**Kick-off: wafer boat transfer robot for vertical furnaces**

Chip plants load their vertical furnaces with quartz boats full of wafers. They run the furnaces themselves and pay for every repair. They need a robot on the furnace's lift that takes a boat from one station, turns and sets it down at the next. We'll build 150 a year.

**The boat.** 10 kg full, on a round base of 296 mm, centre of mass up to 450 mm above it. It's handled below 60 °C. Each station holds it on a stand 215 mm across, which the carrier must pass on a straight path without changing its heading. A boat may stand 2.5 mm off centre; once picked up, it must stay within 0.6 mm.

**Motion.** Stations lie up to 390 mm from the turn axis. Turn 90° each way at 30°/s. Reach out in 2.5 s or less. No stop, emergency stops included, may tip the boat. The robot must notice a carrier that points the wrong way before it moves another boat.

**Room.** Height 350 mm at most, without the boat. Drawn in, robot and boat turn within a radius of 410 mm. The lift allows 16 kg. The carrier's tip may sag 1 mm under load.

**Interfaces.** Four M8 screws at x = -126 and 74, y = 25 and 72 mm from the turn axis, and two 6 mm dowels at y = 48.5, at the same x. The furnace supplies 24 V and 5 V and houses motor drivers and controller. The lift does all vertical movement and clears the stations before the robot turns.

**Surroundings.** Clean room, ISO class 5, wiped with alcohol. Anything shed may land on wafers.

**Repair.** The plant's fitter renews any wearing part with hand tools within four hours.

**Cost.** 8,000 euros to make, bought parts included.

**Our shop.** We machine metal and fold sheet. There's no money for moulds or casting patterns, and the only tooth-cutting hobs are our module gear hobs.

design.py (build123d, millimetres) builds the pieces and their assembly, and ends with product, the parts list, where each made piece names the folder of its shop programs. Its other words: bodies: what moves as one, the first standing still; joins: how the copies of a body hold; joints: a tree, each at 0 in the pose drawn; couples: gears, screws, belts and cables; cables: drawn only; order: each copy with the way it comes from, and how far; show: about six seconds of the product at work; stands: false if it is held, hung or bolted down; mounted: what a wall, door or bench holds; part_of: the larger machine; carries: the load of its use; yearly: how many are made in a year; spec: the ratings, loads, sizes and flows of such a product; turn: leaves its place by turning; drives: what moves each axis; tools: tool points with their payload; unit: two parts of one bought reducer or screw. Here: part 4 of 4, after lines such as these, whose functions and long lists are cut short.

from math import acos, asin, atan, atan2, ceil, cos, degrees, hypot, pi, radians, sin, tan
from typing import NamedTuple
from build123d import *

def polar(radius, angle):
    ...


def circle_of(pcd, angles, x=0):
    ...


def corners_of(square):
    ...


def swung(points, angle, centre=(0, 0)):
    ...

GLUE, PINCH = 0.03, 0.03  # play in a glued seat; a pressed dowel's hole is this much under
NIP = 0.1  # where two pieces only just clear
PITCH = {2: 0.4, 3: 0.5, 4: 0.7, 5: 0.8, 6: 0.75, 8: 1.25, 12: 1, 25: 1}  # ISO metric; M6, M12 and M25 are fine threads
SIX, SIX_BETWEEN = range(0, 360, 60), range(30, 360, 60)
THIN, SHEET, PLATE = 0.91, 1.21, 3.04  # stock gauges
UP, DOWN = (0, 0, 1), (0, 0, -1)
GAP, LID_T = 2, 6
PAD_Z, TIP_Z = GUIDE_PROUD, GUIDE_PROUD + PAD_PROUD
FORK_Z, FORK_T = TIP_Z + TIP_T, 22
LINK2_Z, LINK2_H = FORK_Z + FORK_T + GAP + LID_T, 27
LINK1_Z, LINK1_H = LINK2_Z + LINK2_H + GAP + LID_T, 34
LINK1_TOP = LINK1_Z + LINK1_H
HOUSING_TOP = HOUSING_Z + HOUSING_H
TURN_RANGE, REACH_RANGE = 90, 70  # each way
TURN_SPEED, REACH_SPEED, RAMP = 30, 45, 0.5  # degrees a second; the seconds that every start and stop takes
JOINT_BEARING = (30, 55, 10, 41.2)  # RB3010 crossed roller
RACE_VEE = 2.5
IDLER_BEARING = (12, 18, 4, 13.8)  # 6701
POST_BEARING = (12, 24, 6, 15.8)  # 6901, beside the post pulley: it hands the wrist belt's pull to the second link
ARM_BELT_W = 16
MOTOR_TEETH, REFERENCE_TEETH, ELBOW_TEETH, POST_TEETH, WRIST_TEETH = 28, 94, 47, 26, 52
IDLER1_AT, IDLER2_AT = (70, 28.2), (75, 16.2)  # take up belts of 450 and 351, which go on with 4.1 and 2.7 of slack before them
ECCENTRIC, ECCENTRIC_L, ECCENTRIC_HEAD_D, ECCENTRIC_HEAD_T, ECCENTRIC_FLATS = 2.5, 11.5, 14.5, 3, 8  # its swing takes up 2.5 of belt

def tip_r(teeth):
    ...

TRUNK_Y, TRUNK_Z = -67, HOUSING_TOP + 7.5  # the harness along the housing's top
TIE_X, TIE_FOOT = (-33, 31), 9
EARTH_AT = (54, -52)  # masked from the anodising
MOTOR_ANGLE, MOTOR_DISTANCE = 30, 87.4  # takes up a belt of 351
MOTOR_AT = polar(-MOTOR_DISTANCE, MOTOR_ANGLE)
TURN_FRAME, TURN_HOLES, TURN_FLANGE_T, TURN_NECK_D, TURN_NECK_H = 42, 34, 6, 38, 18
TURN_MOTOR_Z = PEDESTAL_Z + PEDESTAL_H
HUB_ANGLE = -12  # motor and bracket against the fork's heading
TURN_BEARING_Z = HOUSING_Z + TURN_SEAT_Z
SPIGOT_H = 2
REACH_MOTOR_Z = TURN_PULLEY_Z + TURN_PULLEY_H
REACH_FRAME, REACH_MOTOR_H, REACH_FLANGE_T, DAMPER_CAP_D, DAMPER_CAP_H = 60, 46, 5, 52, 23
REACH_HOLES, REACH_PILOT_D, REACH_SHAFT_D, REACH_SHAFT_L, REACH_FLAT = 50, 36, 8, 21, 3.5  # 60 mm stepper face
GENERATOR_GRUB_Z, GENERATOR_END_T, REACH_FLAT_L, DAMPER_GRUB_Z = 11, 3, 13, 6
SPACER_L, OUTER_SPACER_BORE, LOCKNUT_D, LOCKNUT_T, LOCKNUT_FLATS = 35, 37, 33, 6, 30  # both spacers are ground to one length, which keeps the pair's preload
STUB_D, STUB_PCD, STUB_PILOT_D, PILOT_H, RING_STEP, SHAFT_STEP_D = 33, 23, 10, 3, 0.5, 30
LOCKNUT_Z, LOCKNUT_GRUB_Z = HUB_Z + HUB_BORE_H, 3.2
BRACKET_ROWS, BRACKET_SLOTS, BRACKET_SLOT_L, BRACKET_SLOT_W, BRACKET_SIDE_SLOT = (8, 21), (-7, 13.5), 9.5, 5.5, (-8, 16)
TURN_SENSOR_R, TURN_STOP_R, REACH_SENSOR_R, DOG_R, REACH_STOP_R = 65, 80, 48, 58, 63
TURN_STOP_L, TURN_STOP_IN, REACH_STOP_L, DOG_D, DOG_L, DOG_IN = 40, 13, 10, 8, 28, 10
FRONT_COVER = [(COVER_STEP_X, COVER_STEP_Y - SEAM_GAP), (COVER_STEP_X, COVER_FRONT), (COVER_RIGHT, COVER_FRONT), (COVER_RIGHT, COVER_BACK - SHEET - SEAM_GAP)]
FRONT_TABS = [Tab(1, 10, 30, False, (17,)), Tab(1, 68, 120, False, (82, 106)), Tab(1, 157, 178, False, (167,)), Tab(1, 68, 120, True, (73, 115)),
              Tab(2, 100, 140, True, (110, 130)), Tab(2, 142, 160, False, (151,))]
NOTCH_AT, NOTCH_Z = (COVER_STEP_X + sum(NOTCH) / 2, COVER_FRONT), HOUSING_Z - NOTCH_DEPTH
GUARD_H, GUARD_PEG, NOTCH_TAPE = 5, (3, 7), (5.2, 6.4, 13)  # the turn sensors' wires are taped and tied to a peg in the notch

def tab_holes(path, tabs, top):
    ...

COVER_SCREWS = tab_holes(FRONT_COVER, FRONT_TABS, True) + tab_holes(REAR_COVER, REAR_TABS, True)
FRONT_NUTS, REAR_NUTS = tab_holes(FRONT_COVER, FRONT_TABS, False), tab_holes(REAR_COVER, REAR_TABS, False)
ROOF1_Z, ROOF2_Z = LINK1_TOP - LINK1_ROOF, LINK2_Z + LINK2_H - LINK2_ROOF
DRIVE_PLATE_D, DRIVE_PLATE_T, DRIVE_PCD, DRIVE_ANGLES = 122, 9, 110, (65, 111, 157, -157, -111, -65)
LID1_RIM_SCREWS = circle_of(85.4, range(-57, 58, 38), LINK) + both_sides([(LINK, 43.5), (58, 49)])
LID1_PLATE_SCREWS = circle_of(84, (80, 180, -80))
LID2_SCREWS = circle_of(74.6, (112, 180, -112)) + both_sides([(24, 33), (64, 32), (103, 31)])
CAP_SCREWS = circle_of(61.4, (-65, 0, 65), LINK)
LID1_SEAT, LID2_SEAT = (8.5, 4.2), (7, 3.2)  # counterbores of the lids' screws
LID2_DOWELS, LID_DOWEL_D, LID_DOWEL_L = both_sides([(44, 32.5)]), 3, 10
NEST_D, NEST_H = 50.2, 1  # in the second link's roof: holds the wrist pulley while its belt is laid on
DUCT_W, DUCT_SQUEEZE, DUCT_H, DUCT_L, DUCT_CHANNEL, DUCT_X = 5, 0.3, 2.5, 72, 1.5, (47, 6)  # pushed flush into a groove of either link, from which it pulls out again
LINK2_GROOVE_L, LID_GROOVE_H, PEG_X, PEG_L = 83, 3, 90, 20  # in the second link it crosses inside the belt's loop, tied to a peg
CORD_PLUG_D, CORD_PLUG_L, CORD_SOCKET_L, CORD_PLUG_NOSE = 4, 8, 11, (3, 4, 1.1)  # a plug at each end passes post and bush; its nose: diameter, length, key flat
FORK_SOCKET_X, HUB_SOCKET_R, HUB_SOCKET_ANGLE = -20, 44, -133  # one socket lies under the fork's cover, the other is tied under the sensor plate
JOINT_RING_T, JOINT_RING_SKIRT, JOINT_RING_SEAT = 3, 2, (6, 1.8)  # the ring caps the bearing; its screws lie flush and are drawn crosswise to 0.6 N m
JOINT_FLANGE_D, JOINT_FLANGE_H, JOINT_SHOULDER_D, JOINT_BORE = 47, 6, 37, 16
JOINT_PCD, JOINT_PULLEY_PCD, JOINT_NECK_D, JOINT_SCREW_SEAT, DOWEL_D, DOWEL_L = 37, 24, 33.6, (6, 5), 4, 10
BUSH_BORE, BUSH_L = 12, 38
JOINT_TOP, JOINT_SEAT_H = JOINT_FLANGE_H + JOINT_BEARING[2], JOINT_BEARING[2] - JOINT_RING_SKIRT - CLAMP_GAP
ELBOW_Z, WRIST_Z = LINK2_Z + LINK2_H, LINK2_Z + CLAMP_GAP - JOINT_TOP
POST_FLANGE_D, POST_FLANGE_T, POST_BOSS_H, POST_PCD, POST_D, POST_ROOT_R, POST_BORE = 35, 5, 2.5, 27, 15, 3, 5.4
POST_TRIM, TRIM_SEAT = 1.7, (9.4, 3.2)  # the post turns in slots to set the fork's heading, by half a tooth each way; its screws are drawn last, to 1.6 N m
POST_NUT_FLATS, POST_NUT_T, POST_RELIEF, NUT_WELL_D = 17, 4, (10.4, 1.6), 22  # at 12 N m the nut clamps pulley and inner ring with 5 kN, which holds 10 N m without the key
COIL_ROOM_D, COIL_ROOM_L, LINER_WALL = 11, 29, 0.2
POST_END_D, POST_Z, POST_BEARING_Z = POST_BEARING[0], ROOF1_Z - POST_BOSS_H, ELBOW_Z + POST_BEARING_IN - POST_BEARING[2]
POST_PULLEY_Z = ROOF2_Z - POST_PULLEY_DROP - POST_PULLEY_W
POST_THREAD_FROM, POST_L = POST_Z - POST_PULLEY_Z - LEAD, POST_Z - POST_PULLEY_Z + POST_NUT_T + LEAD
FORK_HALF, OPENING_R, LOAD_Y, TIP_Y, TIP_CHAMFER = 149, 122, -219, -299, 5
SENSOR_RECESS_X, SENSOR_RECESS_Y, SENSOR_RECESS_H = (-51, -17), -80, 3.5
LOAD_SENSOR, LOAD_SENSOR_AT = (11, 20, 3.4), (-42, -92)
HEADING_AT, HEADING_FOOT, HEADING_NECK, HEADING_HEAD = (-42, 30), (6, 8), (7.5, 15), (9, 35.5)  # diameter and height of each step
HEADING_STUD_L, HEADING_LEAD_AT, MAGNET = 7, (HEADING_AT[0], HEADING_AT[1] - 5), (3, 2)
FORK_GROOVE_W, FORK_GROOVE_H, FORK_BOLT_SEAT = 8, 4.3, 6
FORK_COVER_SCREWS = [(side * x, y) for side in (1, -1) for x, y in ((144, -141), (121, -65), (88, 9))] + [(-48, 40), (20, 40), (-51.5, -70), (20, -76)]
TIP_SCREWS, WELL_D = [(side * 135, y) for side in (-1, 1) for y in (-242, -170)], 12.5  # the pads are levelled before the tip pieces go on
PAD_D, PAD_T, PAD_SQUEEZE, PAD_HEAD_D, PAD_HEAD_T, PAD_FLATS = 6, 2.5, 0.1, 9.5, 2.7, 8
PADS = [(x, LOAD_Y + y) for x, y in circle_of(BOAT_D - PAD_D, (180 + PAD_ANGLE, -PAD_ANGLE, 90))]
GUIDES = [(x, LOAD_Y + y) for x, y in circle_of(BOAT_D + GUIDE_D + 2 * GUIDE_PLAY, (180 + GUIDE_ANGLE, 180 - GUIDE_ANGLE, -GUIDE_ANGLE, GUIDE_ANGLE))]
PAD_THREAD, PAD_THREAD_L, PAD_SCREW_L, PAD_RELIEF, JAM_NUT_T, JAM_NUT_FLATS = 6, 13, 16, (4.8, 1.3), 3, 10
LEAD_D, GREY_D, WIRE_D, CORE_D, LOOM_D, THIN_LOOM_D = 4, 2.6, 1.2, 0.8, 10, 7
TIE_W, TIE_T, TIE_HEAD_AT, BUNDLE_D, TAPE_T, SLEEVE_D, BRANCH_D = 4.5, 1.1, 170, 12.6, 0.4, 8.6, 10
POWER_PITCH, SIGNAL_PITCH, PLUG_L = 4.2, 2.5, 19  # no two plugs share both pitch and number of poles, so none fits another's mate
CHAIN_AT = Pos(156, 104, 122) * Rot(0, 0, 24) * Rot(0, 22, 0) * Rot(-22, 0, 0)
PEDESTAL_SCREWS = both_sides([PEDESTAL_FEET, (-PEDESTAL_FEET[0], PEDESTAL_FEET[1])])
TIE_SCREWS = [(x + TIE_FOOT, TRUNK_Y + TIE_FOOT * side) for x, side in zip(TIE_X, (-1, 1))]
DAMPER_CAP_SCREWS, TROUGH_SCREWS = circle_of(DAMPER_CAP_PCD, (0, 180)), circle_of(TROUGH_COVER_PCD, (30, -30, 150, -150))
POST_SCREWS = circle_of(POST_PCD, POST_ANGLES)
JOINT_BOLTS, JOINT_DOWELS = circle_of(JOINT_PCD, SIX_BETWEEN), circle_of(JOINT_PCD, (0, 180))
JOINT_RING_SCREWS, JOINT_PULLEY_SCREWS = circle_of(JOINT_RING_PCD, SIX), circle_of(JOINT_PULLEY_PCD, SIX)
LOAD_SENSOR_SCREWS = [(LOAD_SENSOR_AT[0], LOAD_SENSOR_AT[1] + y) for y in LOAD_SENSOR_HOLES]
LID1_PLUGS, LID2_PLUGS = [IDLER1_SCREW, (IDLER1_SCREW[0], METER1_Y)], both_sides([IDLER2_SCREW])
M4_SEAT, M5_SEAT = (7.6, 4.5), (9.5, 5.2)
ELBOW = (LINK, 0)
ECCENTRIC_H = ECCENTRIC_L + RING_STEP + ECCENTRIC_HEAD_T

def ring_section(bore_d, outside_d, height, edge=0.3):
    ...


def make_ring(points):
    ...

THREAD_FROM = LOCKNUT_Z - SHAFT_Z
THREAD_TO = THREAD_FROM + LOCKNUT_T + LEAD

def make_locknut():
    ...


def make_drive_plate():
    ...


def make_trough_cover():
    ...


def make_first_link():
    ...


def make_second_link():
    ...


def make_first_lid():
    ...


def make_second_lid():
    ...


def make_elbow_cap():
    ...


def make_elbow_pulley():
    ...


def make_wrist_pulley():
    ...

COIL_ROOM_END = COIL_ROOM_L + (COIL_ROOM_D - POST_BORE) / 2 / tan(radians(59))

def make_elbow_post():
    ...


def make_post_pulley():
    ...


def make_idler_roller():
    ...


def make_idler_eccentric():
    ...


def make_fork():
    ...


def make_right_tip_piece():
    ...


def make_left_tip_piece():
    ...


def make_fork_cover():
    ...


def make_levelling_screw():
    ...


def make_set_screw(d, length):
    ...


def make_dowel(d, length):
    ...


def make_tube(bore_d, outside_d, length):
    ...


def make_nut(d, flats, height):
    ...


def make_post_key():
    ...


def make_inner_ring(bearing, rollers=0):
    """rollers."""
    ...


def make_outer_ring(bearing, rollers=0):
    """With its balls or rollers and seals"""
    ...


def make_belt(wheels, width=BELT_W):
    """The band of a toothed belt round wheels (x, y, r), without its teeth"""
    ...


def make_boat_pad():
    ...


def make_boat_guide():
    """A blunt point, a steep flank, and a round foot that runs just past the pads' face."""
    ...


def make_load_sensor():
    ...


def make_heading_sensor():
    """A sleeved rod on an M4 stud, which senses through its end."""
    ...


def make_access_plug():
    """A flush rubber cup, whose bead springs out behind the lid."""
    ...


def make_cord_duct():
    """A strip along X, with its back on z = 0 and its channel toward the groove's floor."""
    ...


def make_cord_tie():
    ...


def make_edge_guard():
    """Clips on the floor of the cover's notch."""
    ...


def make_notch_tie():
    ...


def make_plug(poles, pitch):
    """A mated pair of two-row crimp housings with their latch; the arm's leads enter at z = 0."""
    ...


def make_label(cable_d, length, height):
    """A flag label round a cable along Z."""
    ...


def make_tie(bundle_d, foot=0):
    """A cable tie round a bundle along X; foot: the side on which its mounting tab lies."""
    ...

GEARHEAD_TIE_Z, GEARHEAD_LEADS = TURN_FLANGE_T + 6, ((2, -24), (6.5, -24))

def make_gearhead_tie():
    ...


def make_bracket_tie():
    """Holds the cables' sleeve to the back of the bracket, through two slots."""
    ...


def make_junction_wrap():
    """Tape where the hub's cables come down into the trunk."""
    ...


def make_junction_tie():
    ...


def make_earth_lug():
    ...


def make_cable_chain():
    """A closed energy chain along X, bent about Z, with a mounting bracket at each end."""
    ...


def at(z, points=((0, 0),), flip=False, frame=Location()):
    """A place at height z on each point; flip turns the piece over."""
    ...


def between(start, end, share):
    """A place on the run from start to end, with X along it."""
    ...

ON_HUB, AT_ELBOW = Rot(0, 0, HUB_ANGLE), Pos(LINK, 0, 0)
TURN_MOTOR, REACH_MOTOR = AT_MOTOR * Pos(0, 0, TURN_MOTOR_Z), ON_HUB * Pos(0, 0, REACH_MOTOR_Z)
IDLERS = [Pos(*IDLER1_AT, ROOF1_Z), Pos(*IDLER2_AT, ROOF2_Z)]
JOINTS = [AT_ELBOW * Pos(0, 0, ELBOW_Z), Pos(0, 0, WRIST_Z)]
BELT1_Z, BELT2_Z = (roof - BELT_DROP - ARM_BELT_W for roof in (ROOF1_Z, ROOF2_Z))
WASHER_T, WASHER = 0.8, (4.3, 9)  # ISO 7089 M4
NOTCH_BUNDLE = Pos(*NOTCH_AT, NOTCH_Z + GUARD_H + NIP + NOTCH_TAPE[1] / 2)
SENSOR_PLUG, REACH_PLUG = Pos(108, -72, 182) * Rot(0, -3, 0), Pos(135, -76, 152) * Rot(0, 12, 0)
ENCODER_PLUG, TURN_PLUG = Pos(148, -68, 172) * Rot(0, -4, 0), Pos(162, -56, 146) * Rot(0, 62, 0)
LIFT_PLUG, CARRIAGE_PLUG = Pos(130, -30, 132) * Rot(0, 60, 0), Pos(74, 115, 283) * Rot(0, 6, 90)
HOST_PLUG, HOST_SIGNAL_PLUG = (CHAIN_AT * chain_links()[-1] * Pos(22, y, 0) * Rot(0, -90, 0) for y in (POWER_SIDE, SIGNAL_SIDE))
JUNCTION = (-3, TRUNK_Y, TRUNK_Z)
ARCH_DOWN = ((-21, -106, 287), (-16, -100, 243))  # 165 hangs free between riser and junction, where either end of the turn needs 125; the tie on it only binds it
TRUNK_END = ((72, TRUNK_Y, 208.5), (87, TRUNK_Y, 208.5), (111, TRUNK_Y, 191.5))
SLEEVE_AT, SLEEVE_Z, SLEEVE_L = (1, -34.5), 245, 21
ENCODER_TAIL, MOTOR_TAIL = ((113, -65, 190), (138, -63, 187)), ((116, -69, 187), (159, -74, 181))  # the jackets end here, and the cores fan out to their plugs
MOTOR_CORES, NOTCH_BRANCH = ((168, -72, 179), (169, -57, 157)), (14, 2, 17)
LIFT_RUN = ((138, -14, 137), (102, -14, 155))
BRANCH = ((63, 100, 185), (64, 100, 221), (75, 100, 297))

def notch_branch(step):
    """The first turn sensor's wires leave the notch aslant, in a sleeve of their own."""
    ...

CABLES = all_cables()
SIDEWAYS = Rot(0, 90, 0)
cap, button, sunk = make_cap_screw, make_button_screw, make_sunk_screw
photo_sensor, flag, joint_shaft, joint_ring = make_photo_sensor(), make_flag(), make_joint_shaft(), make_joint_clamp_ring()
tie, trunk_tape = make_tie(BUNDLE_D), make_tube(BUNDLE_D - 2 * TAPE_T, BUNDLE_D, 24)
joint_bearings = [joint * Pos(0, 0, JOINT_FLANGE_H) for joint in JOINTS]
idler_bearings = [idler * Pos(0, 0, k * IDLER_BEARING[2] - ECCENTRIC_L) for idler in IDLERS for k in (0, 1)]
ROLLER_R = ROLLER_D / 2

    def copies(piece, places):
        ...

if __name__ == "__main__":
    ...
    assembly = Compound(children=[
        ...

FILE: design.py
        Pos(0, 0, LOCKNUT_Z) * make_locknut(),  # Locknut-1
        Pos(LOCKNUT_D / 2, 0, LOCKNUT_Z + LOCKNUT_GRUB_Z) * SIDEWAYS * make_set_screw(3, 4),  # Locknut set screw-1
        Pos(0, 0, LINK1_Z) * make_drive_plate(),  # Drive plate-1
        *copies(cap(5, 12), at(LINK1_Z + M5_SEAT[1], circle_of(STUB_PCD, SIX) + circle_of(DRIVE_PCD, DRIVE_ANGLES), True)),  # Drive plate screw
        Pos(0, 0, LINK1_Z) * make_first_link(),  # First link-1
        Pos(0, DOG_R, LINK1_TOP - DOG_IN) * make_dowel(DOG_D, DOG_L),  # Stop dog-1
        *copies(make_trough_cover(), [Pos(0, 0, LINK1_TOP) * Rot(0, 0, angle) for angle in (0, 180)]),  # Trough cover
        *copies(button(3, 5), at(LINK1_TOP + THIN, TROUGH_SCREWS)),  # Trough screw
        *copies(make_cord_duct(), [Pos(DUCT_X[0], 0, LINK1_TOP) * Rot(180, 0, 0), Pos(DUCT_X[1], 0, ROOF2_Z + NEST_H)]),  # Cord duct
        Pos(0, 0, LINK1_Z) * make_first_lid(),  # First lid-1
        *copies(cap(4, 10), at(LINK1_Z - LID_T + LID1_SEAT[1], LID1_RIM_SCREWS + LID1_PLATE_SCREWS, True)),  # First lid screw
        Pos(*HEADING_AT, LINK1_Z - LID_T) * make_dowel(*MAGNET),  # Heading magnet-1

        Pos(0, 0, BELT1_Z) * make_belt([(0, 0, tip_r(REFERENCE_TEETH)), (*ELBOW, tip_r(ELBOW_TEETH)), (*IDLER1_AT, -ROLLER_R)], ARM_BELT_W),  # Elbow belt-1
        AT_ELBOW * Pos(0, 0, POST_Z) * make_elbow_post(),  # Elbow post-1
        *copies(make_tube(*WASHER, WASHER_T), at(LINK1_TOP - TRIM_SEAT[1], POST_SCREWS, frame=AT_ELBOW)),  # Post washer
        *copies(button(4, 10), at(LINK1_TOP - TRIM_SEAT[1] + WASHER_T, POST_SCREWS, frame=AT_ELBOW)),  # Post screw
        AT_ELBOW * Pos(0, 0, POST_Z - POST_L) * make_tube(POST_BORE - 2 * LINER_WALL, POST_BORE - GLUE, POST_L - COIL_ROOM_END),  # Post liner-1
        AT_ELBOW * Pos(0, 0, POST_Z - COIL_ROOM_L) * make_tube(COIL_ROOM_D - 2 * LINER_WALL, COIL_ROOM_D - GLUE, COIL_ROOM_L + SPIGOT_H),  # Coil liner-1
        AT_ELBOW * Pos(0, 0, POST_BEARING_Z) * make_inner_ring(POST_BEARING),  # Post bearing inner-1
        AT_ELBOW * Pos(0, 0, POST_BEARING_Z) * make_outer_ring(POST_BEARING),  # Post bearing outer-1
        AT_ELBOW * Pos(0, 0, POST_Z) * make_post_key(),  # Post key-1
        AT_ELBOW * Pos(0, 0, POST_PULLEY_Z) * make_post_pulley(),  # Post pulley-1
        AT_ELBOW * Pos(0, 0, POST_PULLEY_Z - POST_NUT_T) * make_nut(POST_END_D, POST_NUT_FLATS, POST_NUT_T),  # Post nut-1
        *copies(make_idler_eccentric(), IDLERS),  # Idler eccentric
        *copies(make_idler_roller(), IDLERS),  # Idler roller
        *copies(make_inner_ring(IDLER_BEARING), idler_bearings),  # Idler bearing inner
        *copies(make_outer_ring(IDLER_BEARING), idler_bearings),  # Idler bearing outer
        *copies(cap(4, 20), [idler * Pos(ECCENTRIC, 0, -ECCENTRIC_H) * Rot(180, 0, 0) for idler in IDLERS]),  # Idler screw
        *copies(make_access_plug(), at(LINK1_Z, LID1_PLUGS) + at(LINK2_Z, LID2_PLUGS)),  # Access plug

        *copies(joint_shaft, JOINTS),  # Joint shaft
        JOINTS[1] * make_ring(ring_section(BUSH_BORE, JOINT_BORE - GLUE, BUSH_L)),  # Cable bush-1
        *copies(make_inner_ring(JOINT_BEARING, RACE_VEE), joint_bearings),  # Joint bearing inner
        *copies(make_outer_ring(JOINT_BEARING, RACE_VEE), joint_bearings),  # Joint bearing outer
        *copies(joint_ring, [joint * Pos(0, 0, JOINT_TOP) for joint in JOINTS]),  # Joint clamp ring
        *copies(button(3, 10), [place for joint in JOINTS for place in at(JOINT_TOP + JOINT_RING_T - JOINT_RING_SEAT[1], JOINT_RING_SCREWS, frame=joint)]),  # Joint ring screw
        JOINTS[0] * Pos(0, 0, JOINT_TOP) * make_elbow_pulley(),  # Elbow pulley-1
        JOINTS[1] * Pos(0, 0, JOINT_TOP) * make_wrist_pulley(),  # Wrist pulley-1
        *copies(cap(3, 16), [place for joint in JOINTS for place in at(JOINT_SCREW_SEAT[1], JOINT_PULLEY_SCREWS, True, joint)]),  # Joint pulley screw
        *copies(make_dowel(DOWEL_D, DOWEL_L), [place for joint in JOINTS for place in at(-DOWEL_L / 2, JOINT_DOWELS, frame=joint)]),  # Joint dowel
        Pos(0, 0, LINK2_Z) * make_second_link(),  # Second link-1
        *copies(sunk(5, 10), at(ROOF2_Z, JOINT_BOLTS, True, AT_ELBOW)),  # Elbow bolt
        Pos(PEG_X, 0, ELBOW_Z - PEG_L) * make_dowel(DOWEL_D, PEG_L),  # Cord peg-1
        Pos(PEG_X, 0, ELBOW_Z - PEG_L + 1) * make_cord_tie(),  # Cord tie-1
        *copies(make_dowel(LID_DOWEL_D, LID_DOWEL_L), at(LINK2_Z - LID_DOWEL_L / 2, LID2_DOWELS)),  # Lid dowel
        Pos(0, 0, BELT2_Z) * make_belt([(0, 0, tip_r(WRIST_TEETH)), (*ELBOW, tip_r(POST_TEETH)), (*IDLER2_AT, -ROLLER_R)], ARM_BELT_W),  # Wrist belt-1
        Pos(0, 0, LINK2_Z) * make_second_lid(),  # Second lid-1
        Pos(0, 0, LINK2_Z) * make_elbow_cap(),  # Elbow cap-1
        *copies(cap(3, 10), at(LINK2_Z - LID_T + LID2_SEAT[1], LID2_SCREWS + CAP_SCREWS, True)),  # Second lid screw

        Pos(0, 0, FORK_Z) * make_fork(),  # Fork-1
        *copies(cap(5, 14), at(FORK_Z + FORK_BOLT_SEAT, JOINT_BOLTS, True)),  # Fork bolt
        Pos(0, TIP_Y, TIP_Z) * make_left_tip_piece(),  # Left tip piece-1
        Pos(0, TIP_Y, TIP_Z) * make_right_tip_piece(),  # Right tip piece-1
        *copies(sunk(4, 16), at(TIP_Z, TIP_SCREWS, True)),  # Tip screw
        *copies(make_boat_guide(), at(TIP_Z, GUIDES)),  # Boat guide
        *copies(make_levelling_screw(), at(TIP_Z, PADS)),  # Levelling screw
        *copies(make_nut(PAD_THREAD, JAM_NUT_FLATS, JAM_NUT_T), at(FORK_Z - JAM_NUT_T, PADS)),  # Jam nut
        *copies(make_boat_pad(), at(PAD_Z, PADS)),  # Boat pad
        Pos(*LOAD_SENSOR_AT, FORK_Z + SENSOR_RECESS_H - LOAD_SENSOR[2]) * make_load_sensor(),  # Load sensor-1
        *copies(cap(2, 8), at(FORK_Z + SENSOR_RECESS_H - LOAD_SENSOR[2], LOAD_SENSOR_SCREWS, True)),  # Load sensor screw
        Pos(*HEADING_AT, FORK_Z + FORK_T) * make_heading_sensor(),  # Heading sensor-1
        Pos(0, 0, FORK_Z - THIN) * make_fork_cover(),  # Fork cover-1
        *copies(button(3, 6), at(FORK_Z - THIN, FORK_COVER_SCREWS, True)),  # Fork cover screw

        Pos(TIE_X[0], TRUNK_Y, TRUNK_Z) * make_tie(BUNDLE_D, -1),  # Left mount tie-1
        Pos(TIE_X[1], TRUNK_Y, TRUNK_Z) * make_tie(BUNDLE_D, 1),  # Right mount tie-1
        *copies(button(3, 6), at(HOUSING_TOP + 1, TIE_SCREWS)),  # Tie screw
        Pos(*NOTCH_AT, NOTCH_Z) * make_edge_guard(),  # Edge guard-1
        NOTCH_BUNDLE * Pos(0, 7, 0) * Rot(90, 0, 0) * make_tube(*NOTCH_TAPE),  # Notch tape-1
        NOTCH_BUNDLE * Pos(0, -1.3, 0) * Rot(90, 0, 0) * make_notch_tie(),  # Notch tie-1
        Pos(*EARTH_AT, HOUSING_TOP) * make_earth_lug(),  # Earth lug-1
        Pos(*EARTH_AT, HOUSING_TOP + WASHER_T) * button(4, 8),  # Earth screw-1
        TURN_MOTOR * Pos(0, 0, GEARHEAD_TIE_Z) * make_gearhead_tie(),  # Gearhead tie-1
        *copies(make_bracket_tie(), [REACH_MOTOR * Pos(0, 0, z) for z in BRACKET_ROWS]),  # Bracket tie
        ON_HUB * Pos(*SLEEVE_AT, SLEEVE_Z) * make_tube(SLEEVE_D, SLEEVE_D + 1.6, SLEEVE_L),  # Riser sleeve-1
        ON_HUB * Pos(*SLEEVE_AT, SLEEVE_Z + SLEEVE_L + 4) * Rot(0, 0, -60) * SIDEWAYS * make_tie(SLEEVE_D),  # Riser tie-1
        Pos(JUNCTION) * make_junction_wrap(),  # Junction tape-1
        Pos(JUNCTION) * Pos(0, 0, BUNDLE_D / 2 + NIP) * make_junction_tie(),  # Junction tie-1
        *copies(tie, [between(*ARCH_DOWN, 0.76), between(*TRUNK_END[:2], 0.38), between(*TRUNK_END[:2], 0.78), between(*TRUNK_END[1:], 0.8)]),  # Harness tie
        *copies(trunk_tape, [between(*TRUNK_END[1:], 0.16) * SIDEWAYS, Pos(TIE_X[1] - 17, TRUNK_Y, TRUNK_Z) * SIDEWAYS]),  # Trunk tape
        *copies(make_tube(BRANCH_D - 4, BRANCH_D, 22), [between(*BRANCH[1:], share) * SIDEWAYS for share in (0.14, 0.44)]),  # Branch tape
        between(*BRANCH[1:], 0.5) * Rot(90, 0, 0) * make_tie(BRANCH_D),  # Branch tie-1
        between(*MOTOR_TAIL, 0.12) * SIDEWAYS * make_tube(LEAD_D + 0.4, LEAD_D + 1.4, 20),  # Lead sleeve-1
        between(*notch_branch(0), 0.36) * SIDEWAYS * make_tube(LEAD_D, LEAD_D + 1.4, 11),  # Notch sleeve-1
        between(*MOTOR_CORES, 0.45) * SIDEWAYS * make_label(LEAD_D, 12, 18),  # Lead label-1
        between(*LIFT_RUN, 0.6) * Rot(0, -90, 0) * make_label(GREY_D, 24, 12),  # Lift label-1
        SENSOR_PLUG * make_plug(22, SIGNAL_PITCH),  # Sensor plug-1
        REACH_PLUG * make_plug(8, POWER_PITCH),  # Eight-pole plug-1
        ENCODER_PLUG * make_plug(10, SIGNAL_PITCH),  # Ten-pole plug-1
        TURN_PLUG * make_plug(6, POWER_PITCH),  # Six-pole plug-1
        LIFT_PLUG * make_plug(4, POWER_PITCH),  # Four-pole plug-1
        CARRIAGE_PLUG * make_plug(4, SIGNAL_PITCH),  # Carriage plug-1
        HOST_PLUG * make_plug(16, POWER_PITCH),  # Host plug-1
        HOST_SIGNAL_PLUG * make_plug(34, SIGNAL_PITCH),  # Host signal plug-1
        CHAIN_AT * make_cable_chain(),  # Cable chain-1
    ])


def each(name, first, last=None):
    """Names of copies: 1 to first, or first to last."""
    return [f"{name}-{k}" for k in (range(first, last + 1) if last else range(1, first + 1))]


def made(name, material, finish, **more):
    return {name: {"folder": name.lower().replace(" ", "_"), "material": material, "finish": finish, **more}}


def bought(what, *names, **more):
    return {name: {"bought": what, **more} for name in names}


def fastener(what, *names):
    return bought(what, *names, finish="stainless steel", material="stainless steel 304")


def put(names, way, travel=30):
    return {"put": [names] if isinstance(names, str) else names, "from": list(way), "travel": travel}


def group(name, first, *steps):
    return {"group": name, "steps": [{"put": [first] if isinstance(first, str) else first}, *steps]}


def laid_in(names, how):
    return {"put": [names] if isinstance(names, str) else names, "in_place": how}


def hinge(name, on_body, moves, where, span=None):
    return {"name": name, "type": "hinge", "on": on_body, "moves": moves, "at": list(where), "axis": list(UP), **({"range": [-span, span]} if span else {})}


def rings(name, k):
    return [f"{name} inner-{k}", f"{name} outer-{k}"]


def idler_steps(k):
    """The idler goes in after its belt: up beside it, and across onto its back."""
    return [group(f"idler {k}", f"Idler roller-{k}", put(rings("Idler bearing", 2 * k), DOWN), put(rings("Idler bearing", 2 * k - 1), DOWN), put(f"Idler eccentric-{k}", DOWN)),
            {"put": [f"@idler {k}"], "path": [[0, 1.5, 0], [0, 0, -40]]}, put(f"Idler screw-{k}", DOWN, 50)]


def lid_steps(k, lid):
    return [group(f"lid {k}", lid, put(rings("Joint bearing", k), UP), put(f"Joint clamp ring-{k}", UP), put(each("Joint ring screw", 6 * k - 5, 6 * k), UP)), put(f"@lid {k}", DOWN, 60)]


def shaft_steps(k):
    """The shaft goes into the shut link, and its screws draw the pulley, already in mesh, onto the bearing."""
    return [group(f"shaft {k}", f"Joint shaft-{k}", put(each("Joint dowel", 2 * k - 1, 2 * k), DOWN)), put(f"@shaft {k}", DOWN, 60),
            put(each("Joint pulley screw", 6 * k - 5, 6 * k), DOWN, 60)]


ALUMINIUM, SHEET_ALUMINIUM, STAINLESS, SHEET_STEEL = "aluminium 6061-T6", "aluminium 5052-H32", "stainless steel 303", "stainless steel 304"
SATIN, BRIGHT, POLISHED = "aluminium", "stainless steel", "stainless steel"
TO_PULLEY, TO_FRONT, TO_BACK = ((*polar(1, angle), 0) for angle in (MOTOR_ANGLE, HUB_ANGLE - 90, HUB_ANGLE + 90))
TURN_UNIT = "five-phase stepper motor 42 mm, 0.75 A, with 50:1 strain wave gearbox (3.5 N m) and encoder"
REACH_UNIT = "five-phase stepper motor 60 mm, 1.4 A, 0.42 N m, double shaft"
REDUCER = "strain wave reducer set, size 14, 50:1, with Oldham coupling"
BLUE_TIE = {"finish": "#1c50b4 plastic", "material": "PA6", "grams": 0.5}
WHITE_PLUG = {"finish": "#ece9de plastic", "material": "PA6"}
TAPE = {"finish": "black rubber", "material": "rubber", "grams": 1}
BELT = {"finish": "black rubber", "material": "TPU"}
SEAL = {"finish": "black rubber", "material": "rubber FKM"}
NYLON = {"finish": "white plastic", "material": "PA6"}
STEEL = {"finish": "steel", "material": "bearing steel 100Cr6"}
FRONT_COVER_SCREWS = len(tab_holes(FRONT_COVER, FRONT_TABS, True))
NUTS = len(FRONT_NUTS + REAR_NUTS)

product = {
    "name": "Wafer boat transfer robot",
    "yearly": 150,
    "part_of": "vertical wafer furnace",
    "stands": False,
    "mounted": ["Housing-1", "Cable chain-1"],
    "pieces": {
        **made("Housing", ALUMINIUM, SATIN), **made("Pedestal", ALUMINIUM, SATIN),
        **made("Front cover", SHEET_STEEL, POLISHED), **made("Rear cover", SHEET_STEEL, POLISHED), **made("Bottom panel", SHEET_STEEL, POLISHED),
        **made("Motor pulley", ALUMINIUM, SATIN), **made("Pulley flange", ALUMINIUM, SATIN), **made("Turn clamp ring", ALUMINIUM, SATIN),
        **made("Turn hub", STAINLESS, BRIGHT), **made("Turn pulley", ALUMINIUM, SATIN), **made("Motor ring", ALUMINIUM, SATIN),
        **made("Slotted bracket", SHEET_STEEL, BRIGHT), **made("Sensor plate", SHEET_STEEL, BRIGHT), **made("Flag", SHEET_STEEL, BRIGHT),
        **made("Reference pulley", ALUMINIUM, SATIN), **made("Damper cap", ALUMINIUM, "#202438 paint"), **made("Trough cover", SHEET_STEEL, BRIGHT),
        **made("Shoulder shaft", STAINLESS, BRIGHT, threads=[{"male": True, "d": 25, "pitch": 1, "from": [0, 0, THREAD_TO], "to": [0, 0, THREAD_FROM]}]),
        **made("Locknut", STAINLESS, BRIGHT, threads=[{"male": False, "d": 25, "pitch": 1, "from": [0, 0, 0], "to": [0, 0, LOCKNUT_T]}]),
        **made("Inner spacer", STAINLESS, BRIGHT), **made("Outer spacer", STAINLESS, BRIGHT), **made("Drive plate", ALUMINIUM, SATIN),
        **made("First link", ALUMINIUM, SATIN), **made("First lid", ALUMINIUM, SATIN), **made("Post pulley", ALUMINIUM, SATIN),
        **made("Elbow post", STAINLESS, BRIGHT, threads=[{"male": True, "d": POST_END_D, "pitch": PITCH[POST_END_D], "from": [0, 0, -POST_L], "to": [0, 0, -POST_THREAD_FROM]}]),
        **made("Idler eccentric", STAINLESS, BRIGHT), **made("Idler roller", ALUMINIUM, SATIN),
        **made("Joint shaft", STAINLESS, BRIGHT), **made("Joint clamp ring", STAINLESS, BRIGHT),
        **made("Elbow pulley", ALUMINIUM, SATIN), **made("Wrist pulley", ALUMINIUM, SATIN),
        **made("Second link", ALUMINIUM, SATIN), **made("Second lid", ALUMINIUM, SATIN), **made("Elbow cap", ALUMINIUM, SATIN),
        **made("Fork", ALUMINIUM, SATIN, threads=[{"male": False, "d": PAD_THREAD, "pitch": PITCH[PAD_THREAD], "from": [x, y, 0], "to": [x, y, PAD_THREAD_L]} for x, y in PADS]),
        **made("Left tip piece", ALUMINIUM, SATIN), **made("Right tip piece", ALUMINIUM, SATIN), **made("Fork cover", SHEET_ALUMINIUM, SATIN),
        **made("Levelling screw", STAINLESS, BRIGHT, threads=[{"male": True, "d": PAD_THREAD, "pitch": PITCH[PAD_THREAD], "from": [0, 0, PAD_SCREW_L], "to": [0, 0, PAD_HEAD_T + PAD_RELIEF[1]]}]),

        **bought(TURN_UNIT, "Turn motor", finish="black paint", grams=520), **bought(TURN_UNIT, "Turn motor shaft", finish="steel", grams=50),
        **bought(TURN_UNIT, "Encoder grommet", "Motor grommet", finish="#c4461c plastic", grams=1),
        **bought(REACH_UNIT, "Reach motor", finish="black paint", grams=450,
                 threads=[{"male": False, "d": 3, "pitch": PITCH[3], "from": [x, y, REACH_MOTOR_H], "to": [x, y, REACH_MOTOR_H - 8]} for x, y in DAMPER_CAP_SCREWS]),
        **bought(REACH_UNIT, "Reach rotor", finish="steel", grams=150, threads=[{"male": False, "d": 3, "pitch": PITCH[3], "from": [0, 0, -REACH_SHAFT_L], "to": [0, 0, 6 - REACH_SHAFT_L]}]),
        **bought("clean damper 37 x 18 for a stepper, 8 mm bore", "Damper", finish="#202438 plastic", grams=60,
                 threads=[{"male": False, "d": 3, "pitch": PITCH[3], "from": [0, REACH_SHAFT_D + 2, DAMPER_GRUB_Z], "to": [0, REACH_SHAFT_D / 2, DAMPER_GRUB_Z]}]),
        **bought(REDUCER, "Circular spline", grams=42, **STEEL), **bought(REDUCER, "Flexspline", grams=18, **STEEL),
        **bought(REDUCER, "Wave generator", grams=35, **STEEL,
                 threads=[{"male": False, "d": 3, "pitch": PITCH[3], "from": [REACH_SHAFT_D, 0, GENERATOR_GRUB_Z], "to": [REACH_SHAFT_D / 2, 0, GENERATOR_GRUB_Z]}]),
        **bought("sealed crossed roller bearing RB6013UU 60x90x13", "Turn bearing inner", "Turn bearing outer", grams=150, **STEEL),
        **bought("sealed crossed roller bearing RB3010UU 30x55x10", "Joint bearing inner", "Joint bearing outer", grams=60, **STEEL),
        **bought("sealed angular contact ball bearing 7905 25x42x9, matched for preload", "Shoulder bearing inner", "Shoulder bearing outer", grams=21, **STEEL),
        **bought("sealed ball bearing 6701-2RS 12x18x4", "Idler bearing inner", "Idler bearing outer", grams=1.5, **STEEL),
        **bought("sealed ball bearing 6901-2RS 12x24x6", "Post bearing inner", "Post bearing outer", grams=5.5, **STEEL),
        **bought("FKM shaft seal 24 x 32 x 4", "Shoulder seal", grams=2, **SEAL), **bought("FKM shaft seal 8 x 15 x 3", "Motor seal", grams=0.7, **SEAL),
        **bought("ORING 55x1.5", "Motor O-ring", **SEAL),
        **bought("toothed belt 10 AT3-351, steel cord", "Turn belt", grams=8, **BELT), **bought("toothed belt 16 AT3-450, high-strength grade, steel cord", "Elbow belt", grams=18, **BELT),
        **bought("toothed belt 16 AT3-351, high-strength grade, steel cord", "Wrist belt", grams=14, **BELT),
        **bought("slotted photo sensor 24 V 15 mA, L type, 6 mm slot", "Turn sensor", "Reach sensor", finish="black plastic", grams=3),
        **bought("flat reflective photo sensor 24 V 15 mA", "Load sensor", finish="grey plastic", grams=3),
        **bought("sleeved Hall sensor 24 V 10 mA on an M4 stud", "Heading sensor", finish="black plastic", grams=5,
                 threads=[{"male": True, "d": 4, "pitch": PITCH[4], "from": [0, 0, 0], "to": [0, 0, -HEADING_STUD_L]}]),
        **bought("MAGNET 3x2", "Heading magnet", finish="stainless steel"),
        **bought("keyed micro plug 4 mm, 4 poles, 1 A", "Cord plug", finish="black plastic", material="PA6", grams=0.2),
        **bought("keyed micro socket 4 mm, 4 poles, 1 A", "Cord socket", finish="black plastic", material="PA6", grams=0.2),
        **bought("urethane sleeve 10 x 14 x 10", "Stop sleeve", finish="black rubber", material="TPU", grams=0.9),
        **bought("round stainless pillar 10 x 10, tapped M5", "Reach stop", finish="stainless steel", material="stainless steel 304", grams=4.8,
                 threads=[{"male": False, "d": 5, "pitch": PITCH[5], "from": [0, 0, REACH_STOP_L], "to": [0, 0, 0]}]),
        **bought("flat hexagon nut M12 x 1, 17 x 4", "Post nut", finish="stainless steel", material="stainless steel 304", grams=4.4,
                 threads=[{"male": False, "d": POST_END_D, "pitch": PITCH[POST_END_D], "from": [0, 0, 0], "to": [0, 0, POST_NUT_T]}]),
        **bought("CLINCH M3", "Clinch nut", finish="stainless steel", material="stainless steel A286"),  # the age-hardened kind for stainless sheet, to HRB 90
        **bought("small series washer 4.3 x 8 x 0.5", "Pedestal washer", finish="stainless steel", material="stainless steel 304", grams=0.15),
        **bought("flush rubber blanking plug for a 20 mm hole", "Access plug", finish="black rubber", material="rubber", grams=1.2),
        **bought("slit oval rubber grommet 4.8 x 10", "Cord grommet", finish="black rubber", material="rubber", grams=0.05),
        **bought("push-in silicone channel strip 5.3 x 2.5", "Cord duct", finish="light grey rubber", material="silicone", grams=0.9),
        **bought("thin-wall nylon tube 5 x 5.4", "Post liner", grams=0.11, **NYLON), **bought("thin-wall nylon tube 10.6 x 11", "Coil liner", grams=0.23, **NYLON),
        **bought("clip-on nylon edge guard with tie peg, for 1.2 mm sheet", "Edge guard", grams=0.3, **WHITE_PLUG),
        **bought("plain nylon cable bush 12 x 16 x 38", "Cable bush", grams=3.8, **NYLON),
        **bought("filled PTFE disc 6 x 2.5", "Boat pad", finish="light grey plastic", material="PTFE", grams=0.15),
        **bought("PTFE-filled PEEK locating pin 8 x 6 with a tapered head, stem 5 x 6", "Boat guide", finish="#c9c4b6 plastic", material="PEEK", grams=0.4),
        **bought("parallel key DIN 6885 4x4x12", "Post key", finish="steel", grams=1.4),
        # Screws, set screws and the post's nut go in with medium thread locker; the locknut's set screw has a brass tip
        **fastener("ISO2338 10x40", "Turn stop"), **fastener("ISO2338 8x28", "Stop dog"), **fastener("ISO2338 4x10", "Joint dowel", "Reference dowel"),
        **fastener("ISO2338 4x20", "Cord peg"), **fastener("ISO2338 3x10", "Lid dowel"),
        **fastener("ISO7089 M4", "Motor washer", "Post washer"), **fastener("ISO4035 M6x0.75", "Jam nut"),
        **fastener("ISO4026 M4x4", "Pulley set screw"), **fastener("ISO4026 M3x4", "Generator set screw", "Damper set screw", "Locknut set screw"),
        **fastener("ISO4762 M2x8", "Load sensor screw"), **fastener("ISO4762 M3x6", "Reach sensor screw"), **fastener("ISO4762 M3x8", "Turn sensor screw", "Generator screw"),
        **fastener("ISO4762 M3x10", "Second lid screw"), **fastener("ISO4762 M3x12", "Spline screw"), **fastener("ISO4762 M3x16", "Joint pulley screw"),
        **fastener("ISO4762 M4x10", "Flexspline screw", "First lid screw"), **fastener("ISO4762 M4x12", "Reach motor screw"), **fastener("ISO4762 M4x14", "Turn motor screw", "Reference screw"),
        **fastener("ISO4762 M4x20", "Pedestal screw", "Idler screw"), **fastener("ISO4762 M4x25", "Turn pulley screw"),
        **fastener("ISO4762 M5x12", "Drive plate screw"), **fastener("ISO4762 M5x14", "Fork bolt"), **fastener("ISO4762 M5x20", "Turn clamp screw"),
        **fastener("ISO7380 M3x5", "Panel screw", "Flag screw", "Trough screw"), **fastener("ISO7380 M3x6", "Bracket screw", "Fork cover screw", "Tie screw"),
        **fastener("ISO7380 M3x8", "Cover screw"), **fastener("ISO7380 M3x10", "Joint ring screw"), **fastener("ISO7380 M4x8", "Sensor plate screw", "Earth screw"),
        **fastener("ISO7380 M4x10", "Post screw"), **fastener("ISO7380 M5x10", "Reach stop screw"),
        **fastener("ISO7380 M3x30", "Damper cap screw"), **fastener("ISO10642 M4x16", "Tip screw"), **fastener("ISO10642 M5x10", "Elbow bolt"),
        **bought("cable tie 4.5 mm with mounting tab", "Left mount tie", "Right mount tie", **BLUE_TIE),
        **bought("cable tie 4.5 mm", "Harness tie", "Riser tie", "Gearhead tie", "Junction tie", "Notch tie", **BLUE_TIE), **bought("cable tie 2.6 mm", "Bracket tie", "Cord tie", "Socket tie", **BLUE_TIE),
        **bought("cable tie 4.5 mm, black", "Branch tie", finish="black plastic", material="PA6", grams=0.5),
        **bought("self-fusing rubber tape", "Junction tape", "Branch tape", "Trunk tape", "Notch tape", **TAPE),
        **bought("heat-shrink sleeve, grey", "Riser sleeve", finish="light grey plastic", material="PVC", grams=1),
        **bought("silicone insulating sleeve, cream", "Lead sleeve", finish="#dcd6c2 rubber", material="silicone", grams=0.2),
        **bought("heat-shrink sleeve, black", "Notch sleeve", finish="black plastic", material="PVC", grams=0.2),
        **bought("self-laminating flag label", "Lead label", "Lift label", finish="white plastic", material="PVC", grams=0.2, flexible=True),
        **bought("crimp ring terminal M4", "Earth lug", finish="zinc steel", material="copper", grams=1),
        **bought("keyed crimp plug pair 4.2 mm, 4 poles, 5 A", "Four-pole plug", grams=4, **WHITE_PLUG), **bought("keyed crimp plug pair 4.2 mm, 6 poles, 5 A", "Six-pole plug", grams=5, **WHITE_PLUG),
        **bought("keyed crimp plug pair 4.2 mm, 8 poles, 5 A", "Eight-pole plug", grams=6, **WHITE_PLUG), **bought("keyed crimp plug 4.2 mm, 16 poles, 5 A", "Host plug", grams=12, **WHITE_PLUG),
        **bought("keyed crimp plug 2.5 mm, 4 poles, 2 A", "Carriage plug", grams=1, **WHITE_PLUG), **bought("keyed crimp plug pair 2.5 mm, 10 poles, 2 A", "Ten-pole plug", grams=3, **WHITE_PLUG),
        **bought("keyed crimp plug pair 2.5 mm, 22 poles, 2 A", "Sensor plug", grams=6, **WHITE_PLUG), **bought("keyed crimp plug 2.5 mm, 34 poles, 2 A", "Host signal plug", grams=9, **WHITE_PLUG),
        **bought("closed cable chain 23 x 45, pitch 25, R60, with end brackets", "Cable chain", finish="black plastic", material="PA6-GF30", grams=140)},
    "bodies": {
        "frame": ["Housing-1"],
        "motor pulley": ["Turn motor shaft-1", "Motor pulley-1", *each("Pulley flange", 2), "Pulley set screw-1"],
        "hub": ["Turn hub-1", "Turn bearing inner-1", "Turn pulley-1", *each("Turn pulley screw", 5), "Circular spline-1", *each("Spline screw", 6), "Motor ring-1",
                "Reach motor-1", *each("Reach motor screw", 4), "Slotted bracket-1", *each("Bracket screw", 2), *each("Bracket tie", 2), "Riser sleeve-1", "Riser tie-1",
                "Sensor plate-1", *each("Sensor plate screw", 4), *each("Reach sensor", 3), *each("Reach sensor screw", 6), *each("Reach stop", 2), *each("Reach stop screw", 2),
                *each("Stop sleeve", 3, 4), "Cord grommet-1", "Cord socket-1", "Cord plug-1", "Socket tie-1", "Flag-1", *each("Flag screw", 2), "Reference pulley-1", *each("Reference screw", 5),
                "Reference dowel-1", *each("Shoulder bearing outer", 2), "Outer spacer-1", "Shoulder seal-1", "Motor seal-1", "Motor O-ring-1", "Damper cap-1", *each("Damper cap screw", 2)],
        "reach rotor": ["Reach rotor-1", "Damper-1", "Damper set screw-1", "Wave generator-1", "Generator set screw-1", "Generator screw-1"],
        "first link": ["First link-1", "Shoulder shaft-1", *each("Shoulder bearing inner", 2), "Inner spacer-1", "Locknut-1", "Flexspline-1", *each("Flexspline screw", 6),
                       "Drive plate-1", *each("Drive plate screw", 12), "Stop dog-1", "Flag-2", *each("Flag screw", 3, 4), "First lid-1", *each("First lid screw", 11),
                       "Elbow belt-1", "Elbow post-1", *each("Post screw", 4), "Post key-1", "Post pulley-1", "Post nut-1", "Post bearing inner-1", "Idler eccentric-1", "Idler screw-1",
                       "Locknut set screw-1", *each("Post washer", 4), "Post liner-1", "Coil liner-1", *each("Access plug", 2), *each("Idler bearing inner", 2), "Joint bearing outer-1",
                       "Joint clamp ring-1", *each("Joint ring screw", 6), *each("Trough cover", 2), *each("Trough screw", 4), "Cord duct-1", "Heading magnet-1"],
        "first idler": ["Idler roller-1", *each("Idler bearing outer", 2)],
        "second link": ["Second link-1", "Joint shaft-1", "Joint bearing inner-1", "Elbow pulley-1", *each("Joint pulley screw", 6), *each("Joint dowel", 2), *each("Elbow bolt", 6),
                        "Post bearing outer-1", "Wrist belt-1", "Second lid-1", "Elbow cap-1", *each("Second lid screw", 12), "Idler eccentric-2", "Idler screw-2", *each("Idler bearing inner", 3, 4),
                        *each("Access plug", 3, 4), "Joint bearing outer-2", "Joint clamp ring-2", *each("Joint ring screw", 7, 12), *each("Lid dowel", 2), "Cord duct-2", "Cord peg-1", "Cord tie-1"],
        "second idler": ["Idler roller-2", *each("Idler bearing outer", 3, 4)],

        "fork": ["Fork-1", "Joint shaft-2", "Cable bush-1", "Joint bearing inner-2", "Wrist pulley-1", *each("Joint pulley screw", 7, 12), *each("Joint dowel", 3, 4), *each("Fork bolt", 6),
                 "Left tip piece-1", "Right tip piece-1", *each("Tip screw", 4), *each("Levelling screw", 3), *each("Jam nut", 3), *each("Boat pad", 3), *each("Boat guide", 4), "Load sensor-1",
                 *each("Load sensor screw", 2), "Heading sensor-1", "Cord socket-2", "Cord plug-2", "Fork cover-1", *each("Fork cover screw", len(FORK_COVER_SCREWS))]},
    "joins": [
        *([nut, "Front cover-1" if k < len(FRONT_NUTS) else "Rear cover-1", "press"] for k, nut in enumerate(each("Clinch nut", NUTS))),
        *([flange, "Motor pulley-1", "press"] for flange in each("Pulley flange", 2)),
        *([f"Idler bearing outer-{k}", f"Idler roller-{(k + 1) // 2}", "glue"] for k in range(1, 5)),
        *([f"Idler bearing inner-{k}", f"Idler eccentric-{(k + 1) // 2}", "glue"] for k in range(1, 5)),
        *([f"Joint dowel-{k}", f"Joint shaft-{(k + 1) // 2}", "press"] for k in range(1, 5)),
        *([f"Boat pad-{k}", f"Levelling screw-{k}", "press"] for k in range(1, 4)),
        *([f"Boat guide-{k}", "Left tip piece-1" if k < 3 else "Right tip piece-1", "press"] for k in range(1, 5)),
        *([sleeve, core, "glue"] for sleeve, core in zip(each("Stop sleeve", 4), each("Turn stop", 2) + each("Reach stop", 2))),
        *([stop, "Housing-1", "press"] for stop in each("Turn stop", 2)), ["Stop dog-1", "First link-1", "press"],
        ["Heading magnet-1", "First lid-1", "glue"], ["Cable bush-1", "Joint shaft-2", "glue"], ["Post liner-1", "Elbow post-1", "glue"], ["Coil liner-1", "Elbow post-1", "glue"],
        ["Cord grommet-1", "Turn hub-1", "press"], ["Cord duct-1", "First link-1", "clamp"], ["Cord duct-2", "Second link-1", "clamp"], ["Cord tie-1", "Cord peg-1", "tie"],
        ["Socket tie-1", "Sensor plate-1", "tie"], ["Socket tie-1", "Cord socket-1", "tie"],
        *([dowel, "Second link-1", "press"] for dowel in (*each("Lid dowel", 2), "Cord peg-1")), ["Reference dowel-1", "Turn hub-1", "press"],
        ["Shoulder seal-1", "Turn pulley-1", "press"], ["Motor seal-1", "Motor ring-1", "press"],
        *([f"Access plug-{k}", "First lid-1" if k < 3 else "Second lid-1", "snap"] for k in range(1, 5)), ["Edge guard-1", "Front cover-1", "clamp"],
        ["Gearhead tie-1", "Turn motor-1", "tie"], ["Junction tie-1", "Junction tape-1", "tie"], ["Notch tie-1", "Notch tape-1", "tie"], ["Notch tie-1", "Edge guard-1", "tie"],
        ["Harness tie-4", "Trunk tape-1", "tie"], ["Right mount tie-1", "Trunk tape-2", "tie"], ["Branch tie-1", "Branch tape-2", "tie"],
        *([name, "Slotted bracket-1", "tie"] for name in each("Bracket tie", 2))],
    # The ranges are the controller's: limit sensors trip LIMIT_AT past them
    "joints": [
        hinge("turn", "frame", "hub", (0, 0, TURN_BEARING_Z), TURN_RANGE),
        hinge("shoulder", "hub", "first link", (0, 0, LINK1_TOP), REACH_RANGE),
        hinge("elbow", "first link", "second link", (*ELBOW, ELBOW_Z + JOINT_FLANGE_H), 2 * REACH_RANGE),
        hinge("wrist", "second link", "fork", (0, 0, WRIST_Z + JOINT_FLANGE_H), REACH_RANGE),
        hinge("turn motor", "frame", "motor pulley", (*MOTOR_AT, TURN_MOTOR_Z)),  # the gearbox's output; the rotor turns 50 times as fast inside the unit
        hinge("reach motor", "hub", "reach rotor", (0, 0, REACH_MOTOR_Z)),
        hinge("first idler", "first link", "first idler", (*IDLER1_AT, BELT1_Z + ARM_BELT_W / 2)),
        hinge("second idler", "second link", "second idler", (*IDLER2_AT, BELT2_Z + ARM_BELT_W / 2))],
    # Each arm belt rides on a link and rolls round a pulley that stands on the body before it, so its ratio is negative.
    "couples": [
        {"follows": "turn motor", "drive": "turn", "between": ["Motor pulley-1", "Turn pulley-1"], "belt": "Turn belt-1"},
        {"follows": "reach motor", "drive": "shoulder", "ratio": -50, "between": ["Wave generator-1", "Flexspline-1"], "unit": True},
        {"follows": "elbow", "drive": "shoulder", "ratio": -REFERENCE_TEETH / ELBOW_TEETH, "between": ["Elbow pulley-1", "Reference pulley-1"], "belt": "Elbow belt-1"},
        {"follows": "wrist", "drive": "elbow", "ratio": -POST_TEETH / WRIST_TEETH, "between": ["Wrist pulley-1", "Post pulley-1"], "belt": "Wrist belt-1"},
        {"follows": "first idler", "drive": "shoulder", "between": ["Idler roller-1", "Reference pulley-1"], "belt": "Elbow belt-1"},
        {"follows": "second idler", "drive": "elbow", "between": ["Idler roller-2", "Post pulley-1"], "belt": "Wrist belt-1"}],
    # The controller ramps every start and stop, an emergency stop too, which keeps a tall boat on its pads. It turns only while the reach's home sensor and
    # the heading sensor are both made, in teaching too, and halts if the heading sensor is silent as the reach passes home
    "drives": [
        {"joint": "turn", "by": ["Turn motor-1", "Turn motor shaft-1"], "rated": 10, "peak": 14, "speed": TURN_SPEED},  # 3.5 N m through the 3:1 belt, whose teeth set the peak
        {"joint": "shoulder", "by": ["Reach motor-1", "Reach rotor-1"], "rated": 5.4, "peak": 14, "speed": REACH_SPEED}],  # the reducer's rating; 0.42 N m through 50:1 at the peak
    "tools": [{"on": "Fork-1", "at": [0, LOAD_Y, PAD_Z], "payload_kg": 10}],  # a full quartz boat
    "carries": [{"on": each("Boat pad", 3), "newtons": 100, "way": list(UP)}],  # in the furnace the fork is uppermost, and the boat stands on its pads
    # Supply, all from the host through the cable chain
    #   Host plug, 15 of 16 poles:
    #     turn driver, 24 V, 0.75 A a phase, and earth (6) -> six-pole plug -> lower black lead to the turn motor, green lead to the housing;
    #     reach driver, 24 V, 1.4 A a phase (5) -> eight-pole plug -> five coloured wires of 0.5 mm2 -> reach motor;
    #     the host's lift (4) -> four-pole plug.
    #   Host signal plug, 34 poles:
    #     encoder input, 5 V, 0.1 A, with A, B, Z and their inverses (8) -> ten-pole plug -> upper black lead -> turn encoder;
    #     sensor rail, 24 V, 0.2 A, and eight inputs (22) -> sensor plug -> three wires to each turn sensor (limit, home, limit), through the cover's notch;
    #       a three-core grey cable to each reach sensor, down the hub; a four-core one, spliced under the riser sleeve to a thin lead -> cord socket under
    #       the sensor plate -> high-flex cord, plugged at both ends, through elbow and wrist -> cord socket in the fork -> load sensor and heading sensor;
    #     the lift carriage's signals (4) -> carriage plug.
    "cables": CABLES,
    # The endless turn belt is looped over its pulleys with the pedestal slid inward
    # Each arm belt is slid onto its two pulleys, by their timing marks, while its link lies open.
    "order": [
        {"put": ["Housing-1"]}, put(each("Turn stop", 2), DOWN),
        group("hub", "Turn hub-1", put(rings("Turn bearing", 1), UP), put("Reference dowel-1", DOWN), put("Cord grommet-1", TO_FRONT)), put("@hub", DOWN, 80),
        put("Turn clamp ring-1", DOWN, 70), put(each("Turn clamp screw", 6), DOWN),
        group("turn pulley", "Turn pulley-1", put("Shoulder seal-1", DOWN)), put("@turn pulley", UP), put(each("Turn pulley screw", 5), UP, 60),
        group("spindle", "Shoulder shaft-1", put(rings("Shoulder bearing", 1), UP, 80), put("Inner spacer-1", UP, 80), put("Outer spacer-1", UP, 80),
              put(rings("Shoulder bearing", 2), UP), put("Locknut-1", UP), put("Locknut set screw-1", (1, 0, 0))), put("@spindle", DOWN, 80),
        group("motor ring", "Motor ring-1", put("Motor seal-1", UP), put("Motor O-ring-1", DOWN)),
        group("reach drive", ["Reach motor-1", "Reach rotor-1"], put("Damper-1", UP), put("Damper set screw-1", TO_BACK), put("Damper cap-1", UP), put(each("Damper cap screw", 2), UP, 40),
              put("@motor ring", DOWN), put("Wave generator-1", DOWN), put("Generator screw-1", DOWN), put("Generator set screw-1", (*polar(1, HUB_ANGLE), 0))),
        put("Circular spline-1", UP), put(each("Spline screw", 6), UP, 40), put("Flexspline-1", UP, 50), put(each("Flexspline screw", 6), UP, 60),
        put("@reach drive", UP, 40), put(each("Reach motor screw", 4), UP, 80),
        put("Slotted bracket-1", UP, 90), put(each("Bracket screw", 2), TO_FRONT),
        group("flanged pulley", "Motor pulley-1", put("Pulley flange-1", DOWN), put("Pulley flange-2", UP)),
        group("turn drive", "Pedestal-1", put(["Turn motor-1", "Turn motor shaft-1", "Encoder grommet-1", "Motor grommet-1"], UP),
              *({"put": [f"{name}-{k + 1}"], "path": [[0, 0, rise], [*swung([corner], MOTOR_ANGLE)[0], 0]]}
                for name, rise in (("Motor washer", 2), ("Turn motor screw", 15)) for k, corner in enumerate(corners_of(TURN_HOLES))),
              put("@flanged pulley", DOWN), put("Pulley set screw-1", TO_PULLEY)),
        put("@turn drive", UP, 40), laid_in("Turn belt-1", "wound"),
        *({"put": [name], "path": [[0, 0, 38], [*swung([(0, y)], MOTOR_ANGLE)[0], 0]]}
          for kind in ("Pedestal washer", "Pedestal screw") for name, (_, y) in zip(each(kind, 4), PEDESTAL_SCREWS)),
        put(each("Turn sensor", 3), DOWN), put(each("Turn sensor screw", 6), DOWN), put(each("Stop sleeve", 2), DOWN),
        group("sensor plate", "Sensor plate-1", put("Flag-1", UP), put(each("Flag screw", 2), UP), put(each("Reach sensor", 3), DOWN), put(each("Reach sensor screw", 6), DOWN),
              put(each("Reach stop", 2), DOWN), put(each("Reach stop screw", 2), UP), put(each("Stop sleeve", 3, 4), DOWN), put("Cord socket-1", DOWN), laid_in("Socket tie-1", "tied")),
        put("@sensor plate", DOWN, 80), put(each("Sensor plate screw", 4), DOWN, 60),
        {"put": ["Cord plug-1"], "path": [[*polar(CORD_PLUG_NOSE[1] + 1, HUB_SOCKET_ANGLE - 90), 0], [0, 0, -40]]},
        group("front cover", "Front cover-1", put(each("Clinch nut", len(FRONT_NUTS)), UP, 10), put("Edge guard-1", UP)),
        group("rear cover", "Rear cover-1", put(each("Clinch nut", len(FRONT_NUTS) + 1, NUTS), UP, 10)),
        put("@front cover", (*polar(1, -45), 0), 160), put(each("Cover screw", FRONT_COVER_SCREWS), DOWN, 60),
        put("@rear cover", (*polar(1, 135), 0), 200), put(each("Cover screw", FRONT_COVER_SCREWS + 1, len(COVER_SCREWS)), DOWN, 60),
        group("post", "Elbow post-1", put("Post liner-1", DOWN), put("Coil liner-1", UP, 45)),
        group("first link", "First link-1", put("Stop dog-1", UP), put("Flag-2", UP), put(each("Flag screw", 3, 4), UP), put("@post", DOWN, 40),
              put(each("Post washer", 4), UP), put(each("Post screw", 4), UP), put("Cord duct-1", UP), put(each("Trough cover", 2), UP), put(each("Trough screw", 4), UP)),
        put("@first link", DOWN, 50), put("Reference pulley-1", DOWN, 40), put(each("Reference screw", 5), DOWN, 40),
        put("Elbow pulley-1", DOWN, 70), put("Elbow belt-1", DOWN, 70), *idler_steps(1),
        put("Drive plate-1", DOWN), put(each("Drive plate screw", 12), DOWN),
        *lid_steps(1, "First lid-1"), put(each("First lid screw", 11), DOWN), *shaft_steps(1), put([*each("Access plug", 2), "Heading magnet-1"], DOWN),
        {"put": ["Bottom panel-1"], "path": [[0, 0, -0.3], [0, -180, 0]]}, put(each("Panel screw", NUTS), DOWN),
        group("second link", "Second link-1", put([*each("Lid dowel", 2), "Cord peg-1", "Cord duct-2"], DOWN)),
        put(rings("Post bearing", 1), DOWN, 40), put("@second link", DOWN), put(each("Elbow bolt", 6), DOWN, 40), {"put": ["Post key-1"], "path": [[5, 0, 0], [0, 0, -30]]}, put("Post pulley-1", DOWN),
        put("Post nut-1", DOWN), laid_in("Cord tie-1", "tied"),
        put("Wrist pulley-1", DOWN), put("Wrist belt-1", DOWN), *idler_steps(2),
        *lid_steps(2, "Second lid-1"), put("Elbow cap-1", DOWN), put(each("Second lid screw", 12), DOWN), *shaft_steps(2),
        put("Cable bush-1", DOWN, 50), put(each("Access plug", 3, 4), DOWN),
        *(group(f"pad {k}", f"Levelling screw-{k}", put(f"Boat pad-{k}", DOWN), put(f"Jam nut-{k}", UP)) for k in (1, 2, 3)),
        group("fork", "Fork-1", put(["@pad 1", "@pad 2", "@pad 3"], DOWN), put(["Left tip piece-1", "Right tip piece-1"], DOWN), put(each("Tip screw", 4), DOWN),
              put(each("Boat guide", 4), DOWN), put("Load sensor-1", DOWN), put(each("Load sensor screw", 2), DOWN), put("Heading sensor-1", UP)),
        put("@fork", DOWN, 45), put(each("Fork bolt", 6), DOWN), group("fork plug", "Cord socket-2", put("Cord plug-2", (1, 0, 0))), put("@fork plug", DOWN),
        put("Fork cover-1", DOWN), put(each("Fork cover screw", len(FORK_COVER_SCREWS)), DOWN),
        put(["Left mount tie-1", "Right mount tie-1", "Earth lug-1"], UP), put([*each("Tie screw", 2), "Earth screw-1"], UP),
        laid_in(["Gearhead tie-1", *each("Bracket tie", 2), "Riser tie-1", *each("Harness tie", 4)], "tied"),
        laid_in(["Junction tape-1", *each("Trunk tape", 2), "Notch tape-1", "Lead label-1", "Lift label-1", *each("Branch tape", 2)], "wound"),
        laid_in(["Riser sleeve-1", "Lead sleeve-1", "Notch sleeve-1"], "threaded"), laid_in(["Junction tie-1", "Notch tie-1", "Branch tie-1"], "tied"),
        put(["Sensor plug-1", "Eight-pole plug-1", "Ten-pole plug-1", "Six-pole plug-1"], (0, -1, 0), 60), put("Four-pole plug-1", (1, 0, 0), 80),
        put(["Cable chain-1", "Carriage plug-1", "Host plug-1", "Host signal plug-1"], (0, 1, 0), 100)],
    "show": [
        {"move": {"shoulder": -REACH_RANGE}, "seconds": 1.6}, {"move": {"shoulder": 0}, "seconds": 1.4}, {"move": {"turn": -TURN_RANGE}, "seconds": 1.6},
        {"move": {"shoulder": -60}, "seconds": 1.2}, {"move": {"shoulder": 0}, "seconds": 1.2}, {"move": {"turn": 0}, "seconds": 1.4}],
    "spec": {"grams": 11200,
             "volts": 24},
}
